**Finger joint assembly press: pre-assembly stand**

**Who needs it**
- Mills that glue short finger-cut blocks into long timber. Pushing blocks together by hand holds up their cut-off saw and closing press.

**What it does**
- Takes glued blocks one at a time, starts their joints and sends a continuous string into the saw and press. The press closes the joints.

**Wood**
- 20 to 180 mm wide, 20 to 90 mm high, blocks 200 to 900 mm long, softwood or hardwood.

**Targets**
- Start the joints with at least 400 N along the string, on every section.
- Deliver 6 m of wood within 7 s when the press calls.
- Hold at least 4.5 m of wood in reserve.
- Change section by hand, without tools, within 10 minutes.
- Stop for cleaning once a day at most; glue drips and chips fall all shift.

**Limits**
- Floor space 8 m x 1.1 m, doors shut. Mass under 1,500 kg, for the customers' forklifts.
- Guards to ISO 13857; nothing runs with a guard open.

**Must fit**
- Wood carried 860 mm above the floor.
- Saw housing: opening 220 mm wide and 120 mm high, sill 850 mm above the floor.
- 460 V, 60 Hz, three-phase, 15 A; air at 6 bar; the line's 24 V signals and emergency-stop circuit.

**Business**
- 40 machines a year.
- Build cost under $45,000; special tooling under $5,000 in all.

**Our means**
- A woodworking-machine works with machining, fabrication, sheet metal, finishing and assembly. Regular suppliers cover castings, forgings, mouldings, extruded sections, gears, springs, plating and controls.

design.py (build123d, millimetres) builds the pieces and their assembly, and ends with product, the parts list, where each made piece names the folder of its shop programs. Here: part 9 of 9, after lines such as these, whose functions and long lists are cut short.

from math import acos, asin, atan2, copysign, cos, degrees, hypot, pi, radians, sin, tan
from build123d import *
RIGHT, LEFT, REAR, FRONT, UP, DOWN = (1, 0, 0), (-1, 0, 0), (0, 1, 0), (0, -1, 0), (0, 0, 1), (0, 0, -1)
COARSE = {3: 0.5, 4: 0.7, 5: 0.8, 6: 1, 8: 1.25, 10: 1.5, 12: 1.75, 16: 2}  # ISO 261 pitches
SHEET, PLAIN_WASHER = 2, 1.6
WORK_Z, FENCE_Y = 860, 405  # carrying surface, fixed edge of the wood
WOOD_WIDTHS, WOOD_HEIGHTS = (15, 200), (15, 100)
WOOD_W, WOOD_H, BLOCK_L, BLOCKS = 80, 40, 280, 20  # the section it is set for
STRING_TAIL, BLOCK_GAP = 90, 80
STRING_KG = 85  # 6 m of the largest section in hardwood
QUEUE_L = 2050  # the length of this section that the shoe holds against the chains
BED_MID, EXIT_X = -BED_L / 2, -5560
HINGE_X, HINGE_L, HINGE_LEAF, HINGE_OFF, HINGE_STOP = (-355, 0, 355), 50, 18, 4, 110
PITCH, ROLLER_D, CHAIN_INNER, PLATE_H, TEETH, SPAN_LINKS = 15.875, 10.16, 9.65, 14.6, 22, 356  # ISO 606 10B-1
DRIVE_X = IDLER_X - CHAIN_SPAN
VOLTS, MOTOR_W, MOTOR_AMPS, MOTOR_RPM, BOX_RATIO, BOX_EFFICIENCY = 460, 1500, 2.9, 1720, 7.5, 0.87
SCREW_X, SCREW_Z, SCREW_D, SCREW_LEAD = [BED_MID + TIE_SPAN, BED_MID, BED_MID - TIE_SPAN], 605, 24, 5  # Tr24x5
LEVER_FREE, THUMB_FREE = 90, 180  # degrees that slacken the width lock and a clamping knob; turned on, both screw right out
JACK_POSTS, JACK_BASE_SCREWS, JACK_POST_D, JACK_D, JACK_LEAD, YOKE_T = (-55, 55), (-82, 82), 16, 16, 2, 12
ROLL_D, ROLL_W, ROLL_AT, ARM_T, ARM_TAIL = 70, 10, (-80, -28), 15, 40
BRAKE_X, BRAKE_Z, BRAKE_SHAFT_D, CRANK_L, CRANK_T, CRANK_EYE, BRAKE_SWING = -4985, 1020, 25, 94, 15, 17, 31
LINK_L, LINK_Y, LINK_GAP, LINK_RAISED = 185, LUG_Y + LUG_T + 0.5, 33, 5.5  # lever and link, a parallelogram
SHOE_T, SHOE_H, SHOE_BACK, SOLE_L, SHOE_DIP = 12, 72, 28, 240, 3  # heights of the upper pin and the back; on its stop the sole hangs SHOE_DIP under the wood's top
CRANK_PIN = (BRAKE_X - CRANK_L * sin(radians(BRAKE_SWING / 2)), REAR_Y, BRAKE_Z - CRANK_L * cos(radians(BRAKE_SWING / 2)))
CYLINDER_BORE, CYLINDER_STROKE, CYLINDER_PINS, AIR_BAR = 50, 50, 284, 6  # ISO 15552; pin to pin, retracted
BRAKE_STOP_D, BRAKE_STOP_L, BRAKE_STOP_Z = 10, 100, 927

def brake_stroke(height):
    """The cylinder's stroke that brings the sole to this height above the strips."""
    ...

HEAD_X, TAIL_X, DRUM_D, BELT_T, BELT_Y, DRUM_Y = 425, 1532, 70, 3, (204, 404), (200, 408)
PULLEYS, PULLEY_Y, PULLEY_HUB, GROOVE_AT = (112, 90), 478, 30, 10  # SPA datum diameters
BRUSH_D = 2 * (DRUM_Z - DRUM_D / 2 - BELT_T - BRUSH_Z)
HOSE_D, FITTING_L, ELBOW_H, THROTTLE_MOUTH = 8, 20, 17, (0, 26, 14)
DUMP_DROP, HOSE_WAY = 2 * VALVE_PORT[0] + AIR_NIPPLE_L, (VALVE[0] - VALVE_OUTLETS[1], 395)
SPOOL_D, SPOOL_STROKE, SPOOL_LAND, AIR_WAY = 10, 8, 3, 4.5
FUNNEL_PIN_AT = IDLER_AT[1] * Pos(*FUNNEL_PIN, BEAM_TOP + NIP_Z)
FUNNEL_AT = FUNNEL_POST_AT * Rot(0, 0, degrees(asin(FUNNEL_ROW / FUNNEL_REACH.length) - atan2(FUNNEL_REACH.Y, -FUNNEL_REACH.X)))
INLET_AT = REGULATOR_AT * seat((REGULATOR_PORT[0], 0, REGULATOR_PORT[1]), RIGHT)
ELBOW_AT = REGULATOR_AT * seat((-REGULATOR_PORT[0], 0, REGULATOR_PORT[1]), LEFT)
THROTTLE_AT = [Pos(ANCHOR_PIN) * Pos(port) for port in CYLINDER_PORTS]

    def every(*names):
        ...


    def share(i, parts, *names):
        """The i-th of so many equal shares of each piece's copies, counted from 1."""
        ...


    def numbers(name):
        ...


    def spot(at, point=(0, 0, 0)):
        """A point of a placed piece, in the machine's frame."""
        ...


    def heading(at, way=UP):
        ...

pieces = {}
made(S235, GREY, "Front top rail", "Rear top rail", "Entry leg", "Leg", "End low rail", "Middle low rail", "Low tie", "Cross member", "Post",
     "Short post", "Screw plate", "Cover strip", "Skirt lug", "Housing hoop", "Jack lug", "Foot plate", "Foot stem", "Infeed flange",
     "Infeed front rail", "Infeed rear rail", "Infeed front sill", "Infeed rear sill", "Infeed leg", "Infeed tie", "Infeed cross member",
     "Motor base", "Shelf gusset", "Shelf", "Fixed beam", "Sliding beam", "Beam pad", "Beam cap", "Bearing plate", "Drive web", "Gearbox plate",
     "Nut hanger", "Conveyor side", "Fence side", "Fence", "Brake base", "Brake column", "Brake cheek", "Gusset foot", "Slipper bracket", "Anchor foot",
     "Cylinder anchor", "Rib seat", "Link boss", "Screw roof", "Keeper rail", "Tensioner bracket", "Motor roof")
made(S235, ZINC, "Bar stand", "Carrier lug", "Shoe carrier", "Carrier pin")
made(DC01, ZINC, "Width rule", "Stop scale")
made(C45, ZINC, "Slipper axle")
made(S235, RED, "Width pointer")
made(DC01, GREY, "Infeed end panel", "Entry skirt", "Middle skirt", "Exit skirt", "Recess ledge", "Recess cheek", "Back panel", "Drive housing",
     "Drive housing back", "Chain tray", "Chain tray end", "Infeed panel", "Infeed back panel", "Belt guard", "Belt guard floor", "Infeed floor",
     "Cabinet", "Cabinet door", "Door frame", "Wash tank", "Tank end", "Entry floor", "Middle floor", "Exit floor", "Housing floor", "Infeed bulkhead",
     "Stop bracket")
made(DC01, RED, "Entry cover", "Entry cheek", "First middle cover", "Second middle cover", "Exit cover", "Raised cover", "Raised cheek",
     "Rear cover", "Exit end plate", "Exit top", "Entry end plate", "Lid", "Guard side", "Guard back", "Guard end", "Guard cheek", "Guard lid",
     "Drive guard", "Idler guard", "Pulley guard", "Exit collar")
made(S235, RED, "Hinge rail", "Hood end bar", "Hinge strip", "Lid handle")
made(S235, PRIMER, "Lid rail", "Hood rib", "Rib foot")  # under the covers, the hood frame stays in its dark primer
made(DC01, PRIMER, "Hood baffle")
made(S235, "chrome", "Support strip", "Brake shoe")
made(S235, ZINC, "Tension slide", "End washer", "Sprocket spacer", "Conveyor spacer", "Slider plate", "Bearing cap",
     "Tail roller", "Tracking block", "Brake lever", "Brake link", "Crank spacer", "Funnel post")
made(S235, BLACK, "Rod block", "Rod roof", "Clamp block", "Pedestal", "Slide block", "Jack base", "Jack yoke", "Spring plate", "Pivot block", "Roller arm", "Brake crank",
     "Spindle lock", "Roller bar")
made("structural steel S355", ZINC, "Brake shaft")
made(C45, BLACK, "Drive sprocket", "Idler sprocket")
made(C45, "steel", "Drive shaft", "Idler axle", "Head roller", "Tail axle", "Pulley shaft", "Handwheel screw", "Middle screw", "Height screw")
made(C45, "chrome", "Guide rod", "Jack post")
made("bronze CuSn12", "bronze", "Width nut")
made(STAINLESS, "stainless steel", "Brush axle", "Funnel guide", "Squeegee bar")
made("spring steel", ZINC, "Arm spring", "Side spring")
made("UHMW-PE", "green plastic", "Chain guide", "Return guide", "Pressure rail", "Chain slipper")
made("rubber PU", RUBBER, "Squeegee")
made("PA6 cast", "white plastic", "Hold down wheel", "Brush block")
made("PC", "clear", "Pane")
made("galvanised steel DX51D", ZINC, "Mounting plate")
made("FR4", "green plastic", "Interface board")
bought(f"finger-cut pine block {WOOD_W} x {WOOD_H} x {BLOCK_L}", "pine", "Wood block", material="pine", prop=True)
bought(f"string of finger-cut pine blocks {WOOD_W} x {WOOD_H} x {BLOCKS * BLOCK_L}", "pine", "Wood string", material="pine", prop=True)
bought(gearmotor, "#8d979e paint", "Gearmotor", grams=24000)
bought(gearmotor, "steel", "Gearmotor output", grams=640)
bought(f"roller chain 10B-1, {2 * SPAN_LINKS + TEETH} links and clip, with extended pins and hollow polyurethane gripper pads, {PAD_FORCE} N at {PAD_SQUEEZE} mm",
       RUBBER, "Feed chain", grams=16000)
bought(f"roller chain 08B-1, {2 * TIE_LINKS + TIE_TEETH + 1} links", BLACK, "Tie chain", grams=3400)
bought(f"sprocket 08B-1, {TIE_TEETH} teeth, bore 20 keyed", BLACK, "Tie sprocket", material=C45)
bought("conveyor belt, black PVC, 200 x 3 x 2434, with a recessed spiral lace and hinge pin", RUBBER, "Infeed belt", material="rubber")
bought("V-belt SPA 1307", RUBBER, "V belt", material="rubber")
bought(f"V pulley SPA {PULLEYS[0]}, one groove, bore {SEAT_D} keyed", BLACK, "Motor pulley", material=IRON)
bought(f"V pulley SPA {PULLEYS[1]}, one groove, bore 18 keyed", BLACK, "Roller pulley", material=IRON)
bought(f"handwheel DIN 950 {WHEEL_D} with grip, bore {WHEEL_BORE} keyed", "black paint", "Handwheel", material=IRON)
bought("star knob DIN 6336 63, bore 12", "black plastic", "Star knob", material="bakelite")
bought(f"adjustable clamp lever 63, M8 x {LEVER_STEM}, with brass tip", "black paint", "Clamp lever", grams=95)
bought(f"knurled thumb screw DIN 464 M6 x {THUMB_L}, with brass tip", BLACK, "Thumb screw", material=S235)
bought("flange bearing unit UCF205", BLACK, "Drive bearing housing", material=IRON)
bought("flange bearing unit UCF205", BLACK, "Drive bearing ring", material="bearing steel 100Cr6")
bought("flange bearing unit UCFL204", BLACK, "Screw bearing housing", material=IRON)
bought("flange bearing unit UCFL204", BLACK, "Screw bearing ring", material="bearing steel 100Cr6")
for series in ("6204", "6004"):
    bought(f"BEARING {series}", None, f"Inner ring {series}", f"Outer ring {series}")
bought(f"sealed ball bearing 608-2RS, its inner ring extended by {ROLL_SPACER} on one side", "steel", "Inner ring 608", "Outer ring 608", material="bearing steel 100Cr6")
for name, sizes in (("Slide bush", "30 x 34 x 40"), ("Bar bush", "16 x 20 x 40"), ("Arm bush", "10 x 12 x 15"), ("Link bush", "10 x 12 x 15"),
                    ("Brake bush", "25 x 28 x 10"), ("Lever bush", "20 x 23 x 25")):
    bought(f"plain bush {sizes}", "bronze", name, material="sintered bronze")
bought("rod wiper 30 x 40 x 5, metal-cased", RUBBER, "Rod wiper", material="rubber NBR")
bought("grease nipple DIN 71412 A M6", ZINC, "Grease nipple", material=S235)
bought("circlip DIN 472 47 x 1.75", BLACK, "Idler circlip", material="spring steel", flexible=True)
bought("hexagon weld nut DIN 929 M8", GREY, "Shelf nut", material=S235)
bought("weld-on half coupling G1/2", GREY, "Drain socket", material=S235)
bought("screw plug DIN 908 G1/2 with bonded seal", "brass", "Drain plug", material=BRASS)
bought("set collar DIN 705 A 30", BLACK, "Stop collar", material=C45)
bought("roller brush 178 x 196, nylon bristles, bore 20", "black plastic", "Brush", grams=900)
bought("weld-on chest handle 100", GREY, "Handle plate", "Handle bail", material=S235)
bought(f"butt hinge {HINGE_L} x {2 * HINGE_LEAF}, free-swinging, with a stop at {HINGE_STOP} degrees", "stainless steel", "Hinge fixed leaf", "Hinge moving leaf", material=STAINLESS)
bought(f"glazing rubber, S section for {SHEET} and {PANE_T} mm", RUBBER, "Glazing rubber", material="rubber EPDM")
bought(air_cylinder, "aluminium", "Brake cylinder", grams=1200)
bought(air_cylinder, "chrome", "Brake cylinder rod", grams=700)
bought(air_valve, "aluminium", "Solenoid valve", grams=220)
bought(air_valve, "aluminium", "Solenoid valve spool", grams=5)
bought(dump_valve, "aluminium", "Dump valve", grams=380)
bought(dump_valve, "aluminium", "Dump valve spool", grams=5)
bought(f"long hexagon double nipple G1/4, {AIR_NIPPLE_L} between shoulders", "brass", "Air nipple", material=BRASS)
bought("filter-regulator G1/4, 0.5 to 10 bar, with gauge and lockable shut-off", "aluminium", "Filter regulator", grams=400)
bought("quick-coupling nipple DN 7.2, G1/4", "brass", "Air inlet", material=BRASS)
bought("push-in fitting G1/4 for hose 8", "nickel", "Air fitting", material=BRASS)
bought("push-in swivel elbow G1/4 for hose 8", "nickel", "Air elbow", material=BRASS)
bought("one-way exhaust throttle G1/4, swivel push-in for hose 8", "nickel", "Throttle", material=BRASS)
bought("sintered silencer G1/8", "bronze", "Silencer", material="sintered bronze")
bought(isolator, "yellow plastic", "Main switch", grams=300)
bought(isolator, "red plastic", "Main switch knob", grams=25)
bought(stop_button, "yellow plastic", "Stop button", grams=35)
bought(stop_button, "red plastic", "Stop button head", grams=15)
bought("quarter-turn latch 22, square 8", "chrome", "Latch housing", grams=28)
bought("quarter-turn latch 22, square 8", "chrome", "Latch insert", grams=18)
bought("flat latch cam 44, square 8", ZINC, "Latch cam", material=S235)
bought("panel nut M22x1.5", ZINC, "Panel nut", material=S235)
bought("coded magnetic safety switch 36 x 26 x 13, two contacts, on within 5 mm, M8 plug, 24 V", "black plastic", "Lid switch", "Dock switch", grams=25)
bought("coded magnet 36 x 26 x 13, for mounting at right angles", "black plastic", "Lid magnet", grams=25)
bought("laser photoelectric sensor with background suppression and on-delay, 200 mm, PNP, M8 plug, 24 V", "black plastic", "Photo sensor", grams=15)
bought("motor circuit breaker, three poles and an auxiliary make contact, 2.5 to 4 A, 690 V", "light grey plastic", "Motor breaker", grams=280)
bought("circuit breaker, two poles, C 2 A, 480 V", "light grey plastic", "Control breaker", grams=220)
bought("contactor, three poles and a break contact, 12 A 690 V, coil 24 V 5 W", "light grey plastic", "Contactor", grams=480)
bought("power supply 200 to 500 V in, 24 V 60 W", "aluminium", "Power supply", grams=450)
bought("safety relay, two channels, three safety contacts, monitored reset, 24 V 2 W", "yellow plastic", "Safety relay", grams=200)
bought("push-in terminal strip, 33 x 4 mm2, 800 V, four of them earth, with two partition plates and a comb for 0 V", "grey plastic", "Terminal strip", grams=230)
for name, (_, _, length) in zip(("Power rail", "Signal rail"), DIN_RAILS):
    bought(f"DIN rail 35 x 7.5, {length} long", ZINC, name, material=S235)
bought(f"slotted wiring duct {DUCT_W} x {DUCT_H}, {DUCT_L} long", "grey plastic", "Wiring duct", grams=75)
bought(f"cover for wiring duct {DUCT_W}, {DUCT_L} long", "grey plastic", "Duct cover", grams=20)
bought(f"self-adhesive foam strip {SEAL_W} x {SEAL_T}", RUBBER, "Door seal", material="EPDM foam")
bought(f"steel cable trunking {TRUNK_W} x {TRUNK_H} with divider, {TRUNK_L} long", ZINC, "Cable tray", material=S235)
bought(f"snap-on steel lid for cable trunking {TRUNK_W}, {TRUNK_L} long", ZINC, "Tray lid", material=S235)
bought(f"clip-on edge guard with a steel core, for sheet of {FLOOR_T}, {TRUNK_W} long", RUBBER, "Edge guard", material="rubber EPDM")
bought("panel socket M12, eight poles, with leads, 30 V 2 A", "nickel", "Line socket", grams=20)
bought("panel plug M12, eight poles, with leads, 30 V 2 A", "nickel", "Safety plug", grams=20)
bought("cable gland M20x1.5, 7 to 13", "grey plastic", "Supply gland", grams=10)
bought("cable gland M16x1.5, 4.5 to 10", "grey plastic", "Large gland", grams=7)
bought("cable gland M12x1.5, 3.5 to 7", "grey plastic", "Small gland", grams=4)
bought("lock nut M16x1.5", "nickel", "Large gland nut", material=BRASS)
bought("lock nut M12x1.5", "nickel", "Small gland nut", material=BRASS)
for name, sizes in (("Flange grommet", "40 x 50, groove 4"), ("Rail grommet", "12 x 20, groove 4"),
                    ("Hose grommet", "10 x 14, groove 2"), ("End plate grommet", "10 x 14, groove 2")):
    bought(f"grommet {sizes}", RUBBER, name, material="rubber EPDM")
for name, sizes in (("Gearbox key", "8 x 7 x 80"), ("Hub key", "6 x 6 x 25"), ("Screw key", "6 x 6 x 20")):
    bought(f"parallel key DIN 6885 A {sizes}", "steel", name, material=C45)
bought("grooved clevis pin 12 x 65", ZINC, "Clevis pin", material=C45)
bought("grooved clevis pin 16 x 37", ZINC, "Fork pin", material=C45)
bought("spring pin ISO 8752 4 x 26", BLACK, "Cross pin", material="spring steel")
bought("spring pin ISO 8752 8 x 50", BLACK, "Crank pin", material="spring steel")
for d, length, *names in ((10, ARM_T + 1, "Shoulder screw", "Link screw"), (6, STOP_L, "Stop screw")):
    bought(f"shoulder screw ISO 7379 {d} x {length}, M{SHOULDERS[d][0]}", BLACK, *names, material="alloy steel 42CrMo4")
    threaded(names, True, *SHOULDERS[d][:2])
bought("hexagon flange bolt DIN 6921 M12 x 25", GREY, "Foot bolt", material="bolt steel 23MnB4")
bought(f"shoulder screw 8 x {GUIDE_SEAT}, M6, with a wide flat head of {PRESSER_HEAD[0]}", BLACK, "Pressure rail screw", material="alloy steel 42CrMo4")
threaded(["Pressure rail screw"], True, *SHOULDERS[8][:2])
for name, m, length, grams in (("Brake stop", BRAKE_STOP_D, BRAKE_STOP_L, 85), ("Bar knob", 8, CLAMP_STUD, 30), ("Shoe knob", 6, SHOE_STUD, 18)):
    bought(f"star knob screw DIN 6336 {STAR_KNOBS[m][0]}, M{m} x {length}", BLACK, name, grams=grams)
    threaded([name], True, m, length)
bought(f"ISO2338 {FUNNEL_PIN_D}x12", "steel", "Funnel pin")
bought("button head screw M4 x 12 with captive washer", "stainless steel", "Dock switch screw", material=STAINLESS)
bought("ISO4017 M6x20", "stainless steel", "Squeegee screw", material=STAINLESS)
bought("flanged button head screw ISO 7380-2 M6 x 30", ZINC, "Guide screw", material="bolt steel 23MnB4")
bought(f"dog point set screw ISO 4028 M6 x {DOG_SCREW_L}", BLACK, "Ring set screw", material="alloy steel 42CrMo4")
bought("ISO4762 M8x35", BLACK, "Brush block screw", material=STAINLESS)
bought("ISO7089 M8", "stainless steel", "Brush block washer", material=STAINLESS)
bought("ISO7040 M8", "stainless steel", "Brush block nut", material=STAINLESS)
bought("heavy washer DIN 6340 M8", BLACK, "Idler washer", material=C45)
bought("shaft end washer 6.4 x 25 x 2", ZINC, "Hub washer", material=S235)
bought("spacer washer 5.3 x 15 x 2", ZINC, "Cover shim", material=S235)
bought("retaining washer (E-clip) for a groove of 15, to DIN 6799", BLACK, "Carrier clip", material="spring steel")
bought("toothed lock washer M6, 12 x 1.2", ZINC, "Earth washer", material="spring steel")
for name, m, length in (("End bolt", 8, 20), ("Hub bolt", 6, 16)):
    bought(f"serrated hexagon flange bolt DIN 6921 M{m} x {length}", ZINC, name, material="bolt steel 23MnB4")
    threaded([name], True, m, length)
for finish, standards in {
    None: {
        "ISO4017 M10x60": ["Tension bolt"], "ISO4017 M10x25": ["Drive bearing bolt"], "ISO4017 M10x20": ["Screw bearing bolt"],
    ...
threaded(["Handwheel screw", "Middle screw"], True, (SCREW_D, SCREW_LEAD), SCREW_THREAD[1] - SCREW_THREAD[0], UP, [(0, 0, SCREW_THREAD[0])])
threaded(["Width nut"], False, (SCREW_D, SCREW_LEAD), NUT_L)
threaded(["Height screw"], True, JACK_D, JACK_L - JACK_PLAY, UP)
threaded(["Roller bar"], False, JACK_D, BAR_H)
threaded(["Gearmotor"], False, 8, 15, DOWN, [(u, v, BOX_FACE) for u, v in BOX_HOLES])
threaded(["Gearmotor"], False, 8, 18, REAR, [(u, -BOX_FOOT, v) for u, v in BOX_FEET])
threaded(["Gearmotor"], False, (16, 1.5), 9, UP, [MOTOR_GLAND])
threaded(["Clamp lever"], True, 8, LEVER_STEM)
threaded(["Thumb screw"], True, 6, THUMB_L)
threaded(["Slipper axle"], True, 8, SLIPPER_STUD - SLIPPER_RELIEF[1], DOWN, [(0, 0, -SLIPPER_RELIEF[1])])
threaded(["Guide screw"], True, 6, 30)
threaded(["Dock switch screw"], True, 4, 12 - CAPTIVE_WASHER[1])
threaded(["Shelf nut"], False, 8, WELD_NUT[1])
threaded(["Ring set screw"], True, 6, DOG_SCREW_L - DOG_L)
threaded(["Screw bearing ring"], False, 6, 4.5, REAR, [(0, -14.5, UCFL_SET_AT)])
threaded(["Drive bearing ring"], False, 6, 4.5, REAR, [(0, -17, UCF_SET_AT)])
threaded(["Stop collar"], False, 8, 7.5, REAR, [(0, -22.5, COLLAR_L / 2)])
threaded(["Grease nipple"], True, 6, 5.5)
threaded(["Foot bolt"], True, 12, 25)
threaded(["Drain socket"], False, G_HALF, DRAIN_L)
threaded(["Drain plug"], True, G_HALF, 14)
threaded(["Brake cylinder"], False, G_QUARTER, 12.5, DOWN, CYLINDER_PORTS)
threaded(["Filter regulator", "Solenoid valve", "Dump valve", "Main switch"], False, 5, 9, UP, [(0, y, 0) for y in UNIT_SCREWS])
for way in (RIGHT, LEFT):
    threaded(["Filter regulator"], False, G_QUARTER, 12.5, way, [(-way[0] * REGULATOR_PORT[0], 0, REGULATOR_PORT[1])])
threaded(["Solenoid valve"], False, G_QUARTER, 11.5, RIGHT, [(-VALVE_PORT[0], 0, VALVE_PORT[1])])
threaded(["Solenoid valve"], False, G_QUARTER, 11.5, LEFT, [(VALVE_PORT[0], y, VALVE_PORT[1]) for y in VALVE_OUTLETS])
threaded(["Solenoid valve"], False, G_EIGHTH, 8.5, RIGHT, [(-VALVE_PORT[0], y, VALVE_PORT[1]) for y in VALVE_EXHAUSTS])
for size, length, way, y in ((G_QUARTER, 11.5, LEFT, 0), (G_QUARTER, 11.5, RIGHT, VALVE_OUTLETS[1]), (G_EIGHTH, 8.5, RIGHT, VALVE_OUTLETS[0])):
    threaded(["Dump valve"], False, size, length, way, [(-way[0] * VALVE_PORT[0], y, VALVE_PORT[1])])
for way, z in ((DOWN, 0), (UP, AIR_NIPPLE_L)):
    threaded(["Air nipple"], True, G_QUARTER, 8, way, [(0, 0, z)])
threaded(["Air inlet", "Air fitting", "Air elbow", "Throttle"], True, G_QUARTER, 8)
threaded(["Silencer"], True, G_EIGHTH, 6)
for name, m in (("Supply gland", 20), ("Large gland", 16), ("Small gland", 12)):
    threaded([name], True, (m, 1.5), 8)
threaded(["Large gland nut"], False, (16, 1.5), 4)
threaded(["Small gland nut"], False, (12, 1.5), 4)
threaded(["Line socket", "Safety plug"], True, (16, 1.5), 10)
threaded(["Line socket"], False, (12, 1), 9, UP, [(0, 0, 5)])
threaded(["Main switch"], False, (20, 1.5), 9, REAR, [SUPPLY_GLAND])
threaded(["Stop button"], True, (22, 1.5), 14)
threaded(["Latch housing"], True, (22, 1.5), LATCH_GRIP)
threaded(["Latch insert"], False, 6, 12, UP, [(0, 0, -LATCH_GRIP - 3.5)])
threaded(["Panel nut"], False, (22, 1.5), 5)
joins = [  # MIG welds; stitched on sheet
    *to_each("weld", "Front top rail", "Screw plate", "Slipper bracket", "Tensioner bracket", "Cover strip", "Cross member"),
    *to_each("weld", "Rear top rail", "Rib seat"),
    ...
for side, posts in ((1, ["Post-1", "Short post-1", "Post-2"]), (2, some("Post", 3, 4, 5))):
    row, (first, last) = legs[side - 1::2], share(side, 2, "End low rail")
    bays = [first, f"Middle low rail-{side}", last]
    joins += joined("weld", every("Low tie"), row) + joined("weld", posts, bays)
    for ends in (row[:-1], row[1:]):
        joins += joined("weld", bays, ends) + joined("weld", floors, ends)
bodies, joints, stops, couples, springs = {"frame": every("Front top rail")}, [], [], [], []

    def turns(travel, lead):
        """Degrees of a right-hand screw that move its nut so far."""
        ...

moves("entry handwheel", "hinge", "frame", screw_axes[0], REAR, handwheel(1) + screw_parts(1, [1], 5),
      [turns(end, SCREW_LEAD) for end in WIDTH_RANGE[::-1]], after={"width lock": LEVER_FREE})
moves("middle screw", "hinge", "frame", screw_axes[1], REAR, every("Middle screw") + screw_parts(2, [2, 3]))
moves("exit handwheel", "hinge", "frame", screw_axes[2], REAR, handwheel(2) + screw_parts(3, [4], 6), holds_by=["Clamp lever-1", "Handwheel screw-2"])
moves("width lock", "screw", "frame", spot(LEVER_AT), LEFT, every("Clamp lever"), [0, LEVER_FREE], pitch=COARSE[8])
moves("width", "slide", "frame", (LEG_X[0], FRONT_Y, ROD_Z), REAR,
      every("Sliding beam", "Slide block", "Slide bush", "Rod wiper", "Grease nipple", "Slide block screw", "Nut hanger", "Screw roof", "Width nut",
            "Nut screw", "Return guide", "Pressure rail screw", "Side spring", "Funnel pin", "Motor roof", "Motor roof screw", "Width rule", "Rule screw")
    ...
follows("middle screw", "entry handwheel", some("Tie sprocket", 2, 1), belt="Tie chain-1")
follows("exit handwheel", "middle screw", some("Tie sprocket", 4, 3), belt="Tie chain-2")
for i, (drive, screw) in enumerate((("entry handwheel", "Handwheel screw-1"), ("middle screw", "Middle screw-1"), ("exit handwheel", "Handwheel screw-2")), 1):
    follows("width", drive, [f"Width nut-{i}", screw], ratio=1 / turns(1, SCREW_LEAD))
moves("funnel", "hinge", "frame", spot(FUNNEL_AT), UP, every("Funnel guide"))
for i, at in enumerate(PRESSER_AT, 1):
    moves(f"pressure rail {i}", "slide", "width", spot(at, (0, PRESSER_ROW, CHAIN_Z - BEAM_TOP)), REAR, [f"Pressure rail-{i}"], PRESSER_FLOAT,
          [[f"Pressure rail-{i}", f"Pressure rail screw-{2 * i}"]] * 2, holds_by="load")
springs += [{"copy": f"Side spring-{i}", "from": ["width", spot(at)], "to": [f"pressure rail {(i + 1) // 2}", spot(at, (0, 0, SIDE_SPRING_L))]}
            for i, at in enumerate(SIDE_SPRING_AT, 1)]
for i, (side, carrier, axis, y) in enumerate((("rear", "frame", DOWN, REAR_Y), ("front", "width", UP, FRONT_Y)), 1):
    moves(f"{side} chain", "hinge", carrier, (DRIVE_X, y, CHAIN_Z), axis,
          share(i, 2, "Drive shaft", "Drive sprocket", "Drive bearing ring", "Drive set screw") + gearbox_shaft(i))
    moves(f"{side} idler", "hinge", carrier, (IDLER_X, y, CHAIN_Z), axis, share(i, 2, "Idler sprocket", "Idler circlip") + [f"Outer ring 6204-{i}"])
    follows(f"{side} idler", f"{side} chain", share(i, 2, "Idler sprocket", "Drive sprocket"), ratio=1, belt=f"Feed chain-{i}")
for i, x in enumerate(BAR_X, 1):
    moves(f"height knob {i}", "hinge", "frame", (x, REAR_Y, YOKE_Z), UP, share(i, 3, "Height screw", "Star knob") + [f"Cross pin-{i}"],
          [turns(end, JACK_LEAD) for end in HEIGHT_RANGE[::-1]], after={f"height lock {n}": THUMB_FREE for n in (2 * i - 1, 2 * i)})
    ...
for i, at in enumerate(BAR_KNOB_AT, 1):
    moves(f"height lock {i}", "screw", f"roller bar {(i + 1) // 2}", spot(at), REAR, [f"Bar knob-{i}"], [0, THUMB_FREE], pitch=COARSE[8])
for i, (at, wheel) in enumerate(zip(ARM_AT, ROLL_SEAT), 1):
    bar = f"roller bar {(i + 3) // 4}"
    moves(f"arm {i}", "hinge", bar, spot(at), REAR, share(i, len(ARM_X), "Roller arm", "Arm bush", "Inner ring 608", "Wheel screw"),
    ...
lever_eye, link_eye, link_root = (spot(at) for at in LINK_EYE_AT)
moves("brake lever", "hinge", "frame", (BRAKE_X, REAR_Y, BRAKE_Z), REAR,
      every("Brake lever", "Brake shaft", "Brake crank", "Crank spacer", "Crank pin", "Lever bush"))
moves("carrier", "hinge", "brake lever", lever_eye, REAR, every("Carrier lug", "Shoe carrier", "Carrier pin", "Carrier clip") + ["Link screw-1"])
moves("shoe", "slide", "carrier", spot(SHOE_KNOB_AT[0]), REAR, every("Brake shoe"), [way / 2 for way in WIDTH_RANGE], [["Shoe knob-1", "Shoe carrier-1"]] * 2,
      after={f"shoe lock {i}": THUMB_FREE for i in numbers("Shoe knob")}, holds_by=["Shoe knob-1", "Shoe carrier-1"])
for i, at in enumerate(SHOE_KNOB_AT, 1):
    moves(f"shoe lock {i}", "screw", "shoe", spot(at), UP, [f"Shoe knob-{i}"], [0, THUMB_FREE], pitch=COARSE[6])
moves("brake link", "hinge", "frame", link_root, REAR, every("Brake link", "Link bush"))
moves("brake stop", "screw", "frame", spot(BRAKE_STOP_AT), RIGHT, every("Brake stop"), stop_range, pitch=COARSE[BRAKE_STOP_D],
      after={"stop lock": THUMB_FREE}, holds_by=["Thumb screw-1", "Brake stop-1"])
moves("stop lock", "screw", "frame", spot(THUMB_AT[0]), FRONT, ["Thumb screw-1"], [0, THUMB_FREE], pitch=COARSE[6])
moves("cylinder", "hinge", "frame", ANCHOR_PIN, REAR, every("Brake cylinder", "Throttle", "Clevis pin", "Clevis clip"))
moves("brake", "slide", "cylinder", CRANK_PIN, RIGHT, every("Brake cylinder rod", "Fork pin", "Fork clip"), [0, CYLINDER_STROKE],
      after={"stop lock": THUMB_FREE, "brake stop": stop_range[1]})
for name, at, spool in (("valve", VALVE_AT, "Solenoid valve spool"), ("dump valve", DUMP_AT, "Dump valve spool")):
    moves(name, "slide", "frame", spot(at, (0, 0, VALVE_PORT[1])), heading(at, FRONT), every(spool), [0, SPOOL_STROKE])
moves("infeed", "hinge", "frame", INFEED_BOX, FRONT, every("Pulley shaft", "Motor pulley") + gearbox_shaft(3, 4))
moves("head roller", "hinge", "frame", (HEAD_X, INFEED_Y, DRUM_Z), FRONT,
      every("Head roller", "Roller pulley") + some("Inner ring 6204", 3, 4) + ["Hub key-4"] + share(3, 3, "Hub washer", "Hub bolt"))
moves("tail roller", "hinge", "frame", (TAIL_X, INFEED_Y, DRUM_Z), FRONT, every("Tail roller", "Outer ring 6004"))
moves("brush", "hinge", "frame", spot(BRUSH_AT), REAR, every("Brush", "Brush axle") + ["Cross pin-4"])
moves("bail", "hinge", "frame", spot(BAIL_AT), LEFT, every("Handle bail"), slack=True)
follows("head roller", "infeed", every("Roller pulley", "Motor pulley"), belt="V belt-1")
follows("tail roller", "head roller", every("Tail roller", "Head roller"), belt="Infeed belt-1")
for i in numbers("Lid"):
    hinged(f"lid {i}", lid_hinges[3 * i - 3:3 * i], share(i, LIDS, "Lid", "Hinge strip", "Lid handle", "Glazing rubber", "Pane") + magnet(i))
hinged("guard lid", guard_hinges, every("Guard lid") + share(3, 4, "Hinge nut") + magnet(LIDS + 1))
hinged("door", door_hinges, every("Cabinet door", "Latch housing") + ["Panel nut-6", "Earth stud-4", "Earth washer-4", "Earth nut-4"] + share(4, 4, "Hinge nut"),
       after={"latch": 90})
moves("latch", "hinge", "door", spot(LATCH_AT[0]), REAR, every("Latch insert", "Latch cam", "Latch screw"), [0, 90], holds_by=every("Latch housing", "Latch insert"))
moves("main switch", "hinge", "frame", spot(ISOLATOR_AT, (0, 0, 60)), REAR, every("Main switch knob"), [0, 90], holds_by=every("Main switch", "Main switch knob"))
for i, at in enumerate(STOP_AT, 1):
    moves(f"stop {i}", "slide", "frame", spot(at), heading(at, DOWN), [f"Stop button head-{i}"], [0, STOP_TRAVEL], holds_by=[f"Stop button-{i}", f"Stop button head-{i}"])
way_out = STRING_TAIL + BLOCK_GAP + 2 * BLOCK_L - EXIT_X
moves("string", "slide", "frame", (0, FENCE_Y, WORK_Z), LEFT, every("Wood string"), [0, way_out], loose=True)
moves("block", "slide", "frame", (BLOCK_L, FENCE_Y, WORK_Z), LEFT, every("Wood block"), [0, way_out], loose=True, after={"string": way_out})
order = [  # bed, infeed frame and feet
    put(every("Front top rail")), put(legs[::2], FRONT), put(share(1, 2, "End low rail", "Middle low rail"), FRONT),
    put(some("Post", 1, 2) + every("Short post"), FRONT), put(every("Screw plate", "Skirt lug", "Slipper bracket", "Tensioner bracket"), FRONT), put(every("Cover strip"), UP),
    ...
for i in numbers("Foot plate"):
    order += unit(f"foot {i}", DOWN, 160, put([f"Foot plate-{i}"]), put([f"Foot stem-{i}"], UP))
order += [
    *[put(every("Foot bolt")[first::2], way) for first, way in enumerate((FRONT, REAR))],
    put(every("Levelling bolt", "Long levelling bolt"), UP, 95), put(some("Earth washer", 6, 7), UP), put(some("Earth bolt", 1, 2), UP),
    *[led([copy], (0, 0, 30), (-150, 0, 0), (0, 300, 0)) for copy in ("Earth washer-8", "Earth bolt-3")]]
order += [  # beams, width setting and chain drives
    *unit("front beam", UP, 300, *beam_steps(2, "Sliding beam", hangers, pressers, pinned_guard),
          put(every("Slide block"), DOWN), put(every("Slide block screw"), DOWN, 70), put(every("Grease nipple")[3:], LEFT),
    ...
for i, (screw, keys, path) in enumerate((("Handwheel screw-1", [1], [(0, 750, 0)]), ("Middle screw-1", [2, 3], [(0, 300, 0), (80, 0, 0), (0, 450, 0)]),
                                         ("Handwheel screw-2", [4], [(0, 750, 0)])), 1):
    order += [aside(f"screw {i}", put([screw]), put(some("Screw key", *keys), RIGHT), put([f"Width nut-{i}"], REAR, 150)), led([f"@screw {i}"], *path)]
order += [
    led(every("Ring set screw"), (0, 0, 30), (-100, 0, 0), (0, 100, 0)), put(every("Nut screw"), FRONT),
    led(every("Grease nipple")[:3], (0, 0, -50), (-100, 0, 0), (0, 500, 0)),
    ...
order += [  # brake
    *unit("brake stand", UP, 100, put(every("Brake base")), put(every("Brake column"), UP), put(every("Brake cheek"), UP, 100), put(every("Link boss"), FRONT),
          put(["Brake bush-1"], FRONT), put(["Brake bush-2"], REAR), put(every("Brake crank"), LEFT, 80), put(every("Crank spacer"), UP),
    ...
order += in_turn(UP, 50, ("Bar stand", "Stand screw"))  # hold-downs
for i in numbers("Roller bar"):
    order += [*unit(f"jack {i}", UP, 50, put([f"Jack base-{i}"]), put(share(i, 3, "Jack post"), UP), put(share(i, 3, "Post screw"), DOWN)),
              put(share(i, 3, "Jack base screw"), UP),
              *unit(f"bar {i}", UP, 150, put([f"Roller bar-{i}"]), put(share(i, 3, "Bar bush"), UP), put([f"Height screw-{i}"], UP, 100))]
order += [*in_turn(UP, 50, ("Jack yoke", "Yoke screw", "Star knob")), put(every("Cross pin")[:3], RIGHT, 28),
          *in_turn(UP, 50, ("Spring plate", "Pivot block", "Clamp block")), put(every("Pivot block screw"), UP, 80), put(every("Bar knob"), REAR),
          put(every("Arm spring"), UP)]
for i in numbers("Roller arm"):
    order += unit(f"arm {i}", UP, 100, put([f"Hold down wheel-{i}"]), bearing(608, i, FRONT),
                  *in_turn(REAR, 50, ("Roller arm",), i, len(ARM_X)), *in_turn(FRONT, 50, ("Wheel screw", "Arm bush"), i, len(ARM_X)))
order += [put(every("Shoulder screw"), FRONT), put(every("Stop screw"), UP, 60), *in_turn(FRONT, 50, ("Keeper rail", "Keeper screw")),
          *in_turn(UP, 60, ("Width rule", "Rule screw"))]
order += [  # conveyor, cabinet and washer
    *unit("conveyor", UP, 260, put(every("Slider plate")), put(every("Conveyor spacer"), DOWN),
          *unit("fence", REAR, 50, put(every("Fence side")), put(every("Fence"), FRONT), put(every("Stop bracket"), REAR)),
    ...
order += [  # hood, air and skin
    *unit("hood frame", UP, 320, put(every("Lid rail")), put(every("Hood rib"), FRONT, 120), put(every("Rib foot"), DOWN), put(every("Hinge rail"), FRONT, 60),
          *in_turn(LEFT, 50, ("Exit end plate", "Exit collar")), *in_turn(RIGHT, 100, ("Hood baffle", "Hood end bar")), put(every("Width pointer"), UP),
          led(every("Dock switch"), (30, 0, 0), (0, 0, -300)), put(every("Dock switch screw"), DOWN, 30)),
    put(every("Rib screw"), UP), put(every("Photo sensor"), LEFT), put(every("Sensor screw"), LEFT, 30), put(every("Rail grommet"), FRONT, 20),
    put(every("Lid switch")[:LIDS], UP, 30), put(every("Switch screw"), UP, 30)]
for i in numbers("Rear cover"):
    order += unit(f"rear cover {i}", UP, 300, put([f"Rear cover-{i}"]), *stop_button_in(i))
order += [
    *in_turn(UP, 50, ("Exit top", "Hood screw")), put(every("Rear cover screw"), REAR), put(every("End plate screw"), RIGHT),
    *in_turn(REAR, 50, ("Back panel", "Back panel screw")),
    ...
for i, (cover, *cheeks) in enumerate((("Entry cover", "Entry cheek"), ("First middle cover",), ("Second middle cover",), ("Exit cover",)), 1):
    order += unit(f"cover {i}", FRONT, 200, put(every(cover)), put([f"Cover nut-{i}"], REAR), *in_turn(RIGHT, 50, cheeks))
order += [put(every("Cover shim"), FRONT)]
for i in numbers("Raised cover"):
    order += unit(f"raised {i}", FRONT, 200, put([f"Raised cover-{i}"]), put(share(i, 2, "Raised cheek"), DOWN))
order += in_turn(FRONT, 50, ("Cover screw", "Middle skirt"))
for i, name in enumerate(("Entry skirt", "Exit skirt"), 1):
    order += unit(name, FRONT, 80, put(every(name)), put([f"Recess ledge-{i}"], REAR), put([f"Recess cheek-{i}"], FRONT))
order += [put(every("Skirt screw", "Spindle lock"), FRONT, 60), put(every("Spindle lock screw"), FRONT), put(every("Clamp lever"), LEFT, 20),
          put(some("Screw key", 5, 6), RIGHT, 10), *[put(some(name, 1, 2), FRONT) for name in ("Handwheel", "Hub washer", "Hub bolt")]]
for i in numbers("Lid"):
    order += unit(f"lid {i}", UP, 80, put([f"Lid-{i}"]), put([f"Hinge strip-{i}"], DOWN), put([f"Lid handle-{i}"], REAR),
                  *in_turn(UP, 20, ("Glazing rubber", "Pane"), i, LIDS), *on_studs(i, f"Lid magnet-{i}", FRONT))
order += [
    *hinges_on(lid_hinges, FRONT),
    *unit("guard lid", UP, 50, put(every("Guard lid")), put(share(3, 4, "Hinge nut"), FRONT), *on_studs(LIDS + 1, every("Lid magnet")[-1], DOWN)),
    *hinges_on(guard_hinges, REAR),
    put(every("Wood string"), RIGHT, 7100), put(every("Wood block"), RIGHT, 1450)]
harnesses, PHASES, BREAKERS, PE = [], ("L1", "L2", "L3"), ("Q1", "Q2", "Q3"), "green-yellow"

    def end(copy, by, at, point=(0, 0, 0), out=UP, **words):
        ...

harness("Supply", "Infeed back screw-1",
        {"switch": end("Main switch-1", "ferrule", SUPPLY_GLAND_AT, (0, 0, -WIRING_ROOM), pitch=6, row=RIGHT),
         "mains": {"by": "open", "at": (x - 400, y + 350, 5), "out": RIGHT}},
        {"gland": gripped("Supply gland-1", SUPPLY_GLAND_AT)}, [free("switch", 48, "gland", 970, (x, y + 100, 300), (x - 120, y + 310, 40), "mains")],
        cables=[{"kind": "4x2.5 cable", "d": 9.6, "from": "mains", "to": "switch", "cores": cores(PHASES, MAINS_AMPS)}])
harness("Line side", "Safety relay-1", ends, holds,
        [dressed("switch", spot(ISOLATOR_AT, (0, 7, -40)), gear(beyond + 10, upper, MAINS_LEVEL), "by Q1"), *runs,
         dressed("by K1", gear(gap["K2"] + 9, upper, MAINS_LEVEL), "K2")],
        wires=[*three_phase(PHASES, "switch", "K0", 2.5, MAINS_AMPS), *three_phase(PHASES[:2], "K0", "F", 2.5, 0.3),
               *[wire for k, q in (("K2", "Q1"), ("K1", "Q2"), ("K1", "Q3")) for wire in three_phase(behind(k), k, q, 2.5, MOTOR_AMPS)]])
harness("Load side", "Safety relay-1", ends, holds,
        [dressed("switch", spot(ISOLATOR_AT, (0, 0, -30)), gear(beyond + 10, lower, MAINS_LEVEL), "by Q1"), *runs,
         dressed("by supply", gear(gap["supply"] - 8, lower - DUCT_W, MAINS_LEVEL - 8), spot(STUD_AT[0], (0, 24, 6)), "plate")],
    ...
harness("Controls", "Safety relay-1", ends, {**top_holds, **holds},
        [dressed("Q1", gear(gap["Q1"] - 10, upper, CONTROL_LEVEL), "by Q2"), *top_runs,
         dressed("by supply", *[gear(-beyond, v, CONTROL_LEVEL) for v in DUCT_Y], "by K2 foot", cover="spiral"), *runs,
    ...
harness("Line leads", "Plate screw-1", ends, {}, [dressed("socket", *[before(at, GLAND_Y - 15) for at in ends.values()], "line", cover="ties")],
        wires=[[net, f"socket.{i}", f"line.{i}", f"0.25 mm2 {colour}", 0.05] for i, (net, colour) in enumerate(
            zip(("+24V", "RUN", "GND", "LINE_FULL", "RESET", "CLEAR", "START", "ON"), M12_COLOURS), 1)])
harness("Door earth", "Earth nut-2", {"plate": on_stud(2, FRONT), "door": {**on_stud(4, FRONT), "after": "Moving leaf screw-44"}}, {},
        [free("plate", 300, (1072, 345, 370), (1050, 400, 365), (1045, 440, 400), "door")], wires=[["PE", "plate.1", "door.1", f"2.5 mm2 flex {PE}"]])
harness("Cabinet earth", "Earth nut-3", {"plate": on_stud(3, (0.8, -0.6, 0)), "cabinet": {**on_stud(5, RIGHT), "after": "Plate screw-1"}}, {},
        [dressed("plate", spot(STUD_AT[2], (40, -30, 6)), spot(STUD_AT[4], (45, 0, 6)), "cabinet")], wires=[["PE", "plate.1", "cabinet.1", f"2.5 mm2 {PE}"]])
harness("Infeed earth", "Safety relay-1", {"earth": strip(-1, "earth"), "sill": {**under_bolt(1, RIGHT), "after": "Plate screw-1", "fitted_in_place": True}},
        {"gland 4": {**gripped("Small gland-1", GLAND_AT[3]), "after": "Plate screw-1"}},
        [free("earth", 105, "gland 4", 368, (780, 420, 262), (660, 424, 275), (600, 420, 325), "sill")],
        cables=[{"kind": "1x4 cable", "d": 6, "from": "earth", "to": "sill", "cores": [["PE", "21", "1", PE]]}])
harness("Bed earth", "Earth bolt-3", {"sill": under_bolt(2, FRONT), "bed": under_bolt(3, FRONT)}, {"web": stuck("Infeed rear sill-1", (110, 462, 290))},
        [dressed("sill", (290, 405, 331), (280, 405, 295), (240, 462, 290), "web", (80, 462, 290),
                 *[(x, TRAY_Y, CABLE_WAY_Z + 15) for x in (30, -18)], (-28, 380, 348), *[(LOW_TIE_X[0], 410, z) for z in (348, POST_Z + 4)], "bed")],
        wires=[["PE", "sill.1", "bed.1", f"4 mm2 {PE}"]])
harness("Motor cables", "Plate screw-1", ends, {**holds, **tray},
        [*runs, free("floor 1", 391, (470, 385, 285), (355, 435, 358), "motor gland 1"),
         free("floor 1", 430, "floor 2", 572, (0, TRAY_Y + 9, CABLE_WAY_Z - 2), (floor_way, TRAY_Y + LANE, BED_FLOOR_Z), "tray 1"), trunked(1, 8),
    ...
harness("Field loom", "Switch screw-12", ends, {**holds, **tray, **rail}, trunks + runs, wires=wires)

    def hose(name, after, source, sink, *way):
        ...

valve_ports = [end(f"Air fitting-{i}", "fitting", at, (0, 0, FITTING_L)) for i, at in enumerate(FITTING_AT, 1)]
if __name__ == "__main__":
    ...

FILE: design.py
    hose("Air feed", "Unit screw-6", end("Air elbow-1", "fitting", ELBOW_AT, (0, FITTING_L, ELBOW_H), REAR), valve_ports[0], 155, (HOSE_WAY[0], 655, HOSE_WAY[1] + 30))
    for i, (name, length) in enumerate((("Brake hose", 410), ("Lift hose", 425)), 1):
        throttle = end(f"Throttle-{i}", "fitting", THROTTLE_AT[i - 1], THROTTLE_MOUTH, REAR)
        hose(name, "Throttle-1", valve_ports[i], throttle, length, (valve_ports[i]["at"][0], 655, 820), (throttle["at"][0], 600, 935))

    # ---- The machine at work
    # The chains run at 80 m/min and the belt at 65, so blocks that come end to end enter 22% of their length apart. The side springs press with 284 N
    # a metre, and at a friction of 0.5 the two chains pull as much, whatever the wood's height; 2 mm under the set width it is 264. At a friction of 0.4
    # the strips take 43 N a metre of this under 80 x 40 pine and its wheels, and 92 under 200 x 100 hardwood. At the full 6 bar the shoe presses with
    # 575 to 630 N, and holds back 460 to 505. So 2.1 to 2.4 m of blocks close up before the string moves on, and 4.1 m push 6 m of the heaviest out,
    # of 5.2 m up to the sensor. Each chain then pulls about the 970 N of its drive; on a standing full bed it slips at 1100 N, for 3 s at most.
    box_rpm = MOTOR_RPM / BOX_RATIO
    torque = MOTOR_W * BOX_EFFICIENCY / (box_rpm * pi / 30)
    thrust = AIR_BAR / 10 * pi * CYLINDER_BORE ** 2 / 4

    def opened(part):
        """Lids raised and locks slackened, for setting."""
        lids = {name: HINGE_STOP * part for name in [*(f"lid {i}" for i in numbers("Lid")), "guard lid"]}
        knobs = ["stop lock", *(f"height lock {i}" for i in numbers("Bar knob")), *(f"shoe lock {i}" for i in numbers("Shoe knob"))]
        return {**lids, "width lock": LEVER_FREE * part, **{name: THUMB_FREE * part for name in knobs}}

    def set_for(width, height):
        return {"entry handwheel": turns(WOOD_W - width, SCREW_LEAD), **{f"height knob {i}": turns(height - WOOD_H, JACK_LEAD) for i in numbers("Star knob")},
                "brake stop": turns(brake_stroke(WOOD_H - SHOE_DIP) - brake_stroke(height - SHOE_DIP), COARSE[BRAKE_STOP_D]), "shoe": (WOOD_W - width) / 2}

    def fed(run, string):
        """The chains and the new block have run so far, and the string so far."""
        angle = 360 * run / (TEETH * PITCH)
        return {"rear chain": angle, "front chain": angle, "infeed": angle, "brush": angle * PULLEYS[0] / PULLEYS[1] * DRUM_D / BRUSH_D, "block": run, "string": string,
                **{f"wheel {i}": degrees(2 * string / ROLL_D) for i in numbers("Hold down wheel")}}

    held = STRING_TAIL - DRIVE_X - QUEUE_L
    working = [(fed(held, held), 2), (fed(held + BLOCK_GAP, held), 0.3), (fed(held + BLOCK_GAP + BLOCK_L, held + BLOCK_L), 0.2),
               ({"valve": SPOOL_STROKE, "brake": 0}, 0.2), (fed(way_out, way_out - BLOCK_GAP), 1.5)]

    product = {
        "name": "Chain-fed finger joint assembler",
        "yearly": 40,
        "pieces": pieces, "bodies": bodies, "joins": joins, "joints": joints, "stops": stops,

        "loops": [{"between": ["brake", "brake lever"], "at": CRANK_PIN, "axis": REAR}, {"between": ["brake link", "carrier"], "at": link_eye, "axis": REAR},
                  {"between": ["funnel", "width"], "type": "slot", "at": spot(FUNNEL_PIN_AT, (0, 0, 1.75 * SHEET)), "axis": UP, "along": heading(FUNNEL_AT, RIGHT)}],
        "couples": couples, "springs": springs,
        "drives": [
            *[{"joint": joint, "by": share(i, 3, "Gearmotor", "Gearmotor output"), "rated": torque, "peak": 2 * torque, "speed": 6 * box_rpm, "brake": True}
              for i, joint in enumerate(("rear chain", "front chain", "infeed"), 1)],
            {"joint": "brake", "by": every("Brake cylinder", "Brake cylinder rod"), "rated": thrust, "peak": thrust, "speed": 150, "brake": False},
            *[{"joint": joint, "by": every(name, f"{name} spool"), "rated": 30, "peak": 30, "speed": 400, "brake": False}
              for joint, name in (("valve", "Solenoid valve"), ("dump valve", "Dump valve"))]],
        "tools": [{"on": "Support strip-5", "at": (BED_MID, FENCE_Y - WOOD_W, WORK_Z), "payload_kg": STRING_KG}],
        "carries": [{"on": every("Support strip"), "newtons": 10 * STRING_KG}],
        "fills": [{"in": "Wash tank-1", "of": "water", "litres": 9}],
        "order": order,
        "show": [
            {"move": opened(1), "seconds": 0.6}, {"move": set_for(180, 90), "seconds": 0.9}, {"move": set_for(WOOD_W, WOOD_H), "seconds": 0.7},
            {"move": opened(0), "seconds": 0.5}, {"move": {"dump valve": SPOOL_STROKE, "brake": brake_stroke(WOOD_H)}, "seconds": 0.3},
            *[{"move": pose, "seconds": seconds, "steady": True} for pose, seconds in working]],
        "harnesses": harnesses,
        "spec": {
            "work": [{"drive": "entry handwheel", "by": "hand", "out": "width", "travel": WOOD_WIDTHS[1] - WOOD_WIDTHS[0], "newtons": 1550},
                     {"drive": "height knob 1", "by": "hand", "out": "roller bar 1", "travel": WOOD_HEIGHTS[1] - WOOD_HEIGHTS[0], "newtons": 160},
                     {"drive": "brake", "by": "fluid", "out": "brake lever", "travel": BRAKE_SWING, "newtons": 540 * LINK_L, "rated": thrust}],
            "loads": [{"joint": joint, "newton_metres": torque} for joint in ("rear chain", "front chain", "infeed")],
            "flows": [{"of": "air", "bar": AIR_BAR, "in": spot(INLET_AT, (0, 0, FITTING_L)), "out": spot(port, (0, 0, -16)), "bore": 4,
                       "open": {"dump valve": SPOOL_STROKE, "valve": spool}, "shut": shut} for port, spool in zip(THROTTLE_AT, (0, SPOOL_STROKE))
                      for shut in ({"dump valve": SPOOL_STROKE, "valve": SPOOL_STROKE - spool}, {"dump valve": 0, "valve": spool})],
            "mates": [["Gearmotor-1", "worm box 063"], ["Gearbox plate-1", "worm box 063 drive"], ["Bearing plate-1", "UCF 205 frame"],
                      ["Screw plate-1", "UCFL 204 frame"], ["Drive shaft-1", "keyed shaft 25"], ["Drive sprocket-1", "keyed hub 22"],
                      ["Idler sprocket-1", "housing seat 6204"], ["Idler axle-1", "shaft seat 6204"], ["Cylinder anchor-1", "ISO eye 50"],
                      ["Rear cover-1", "22 hole"], ["Filter regulator-1", "G1/4 port"], ["Line socket-1", "M12 female"], ["Drain socket-1", "G1/2 port"]],
            "size": [7130, 1000, 1060],
            "grams": 1_200_000,
            "volts": VOLTS, "watts": 3 * MOTOR_W},
    }
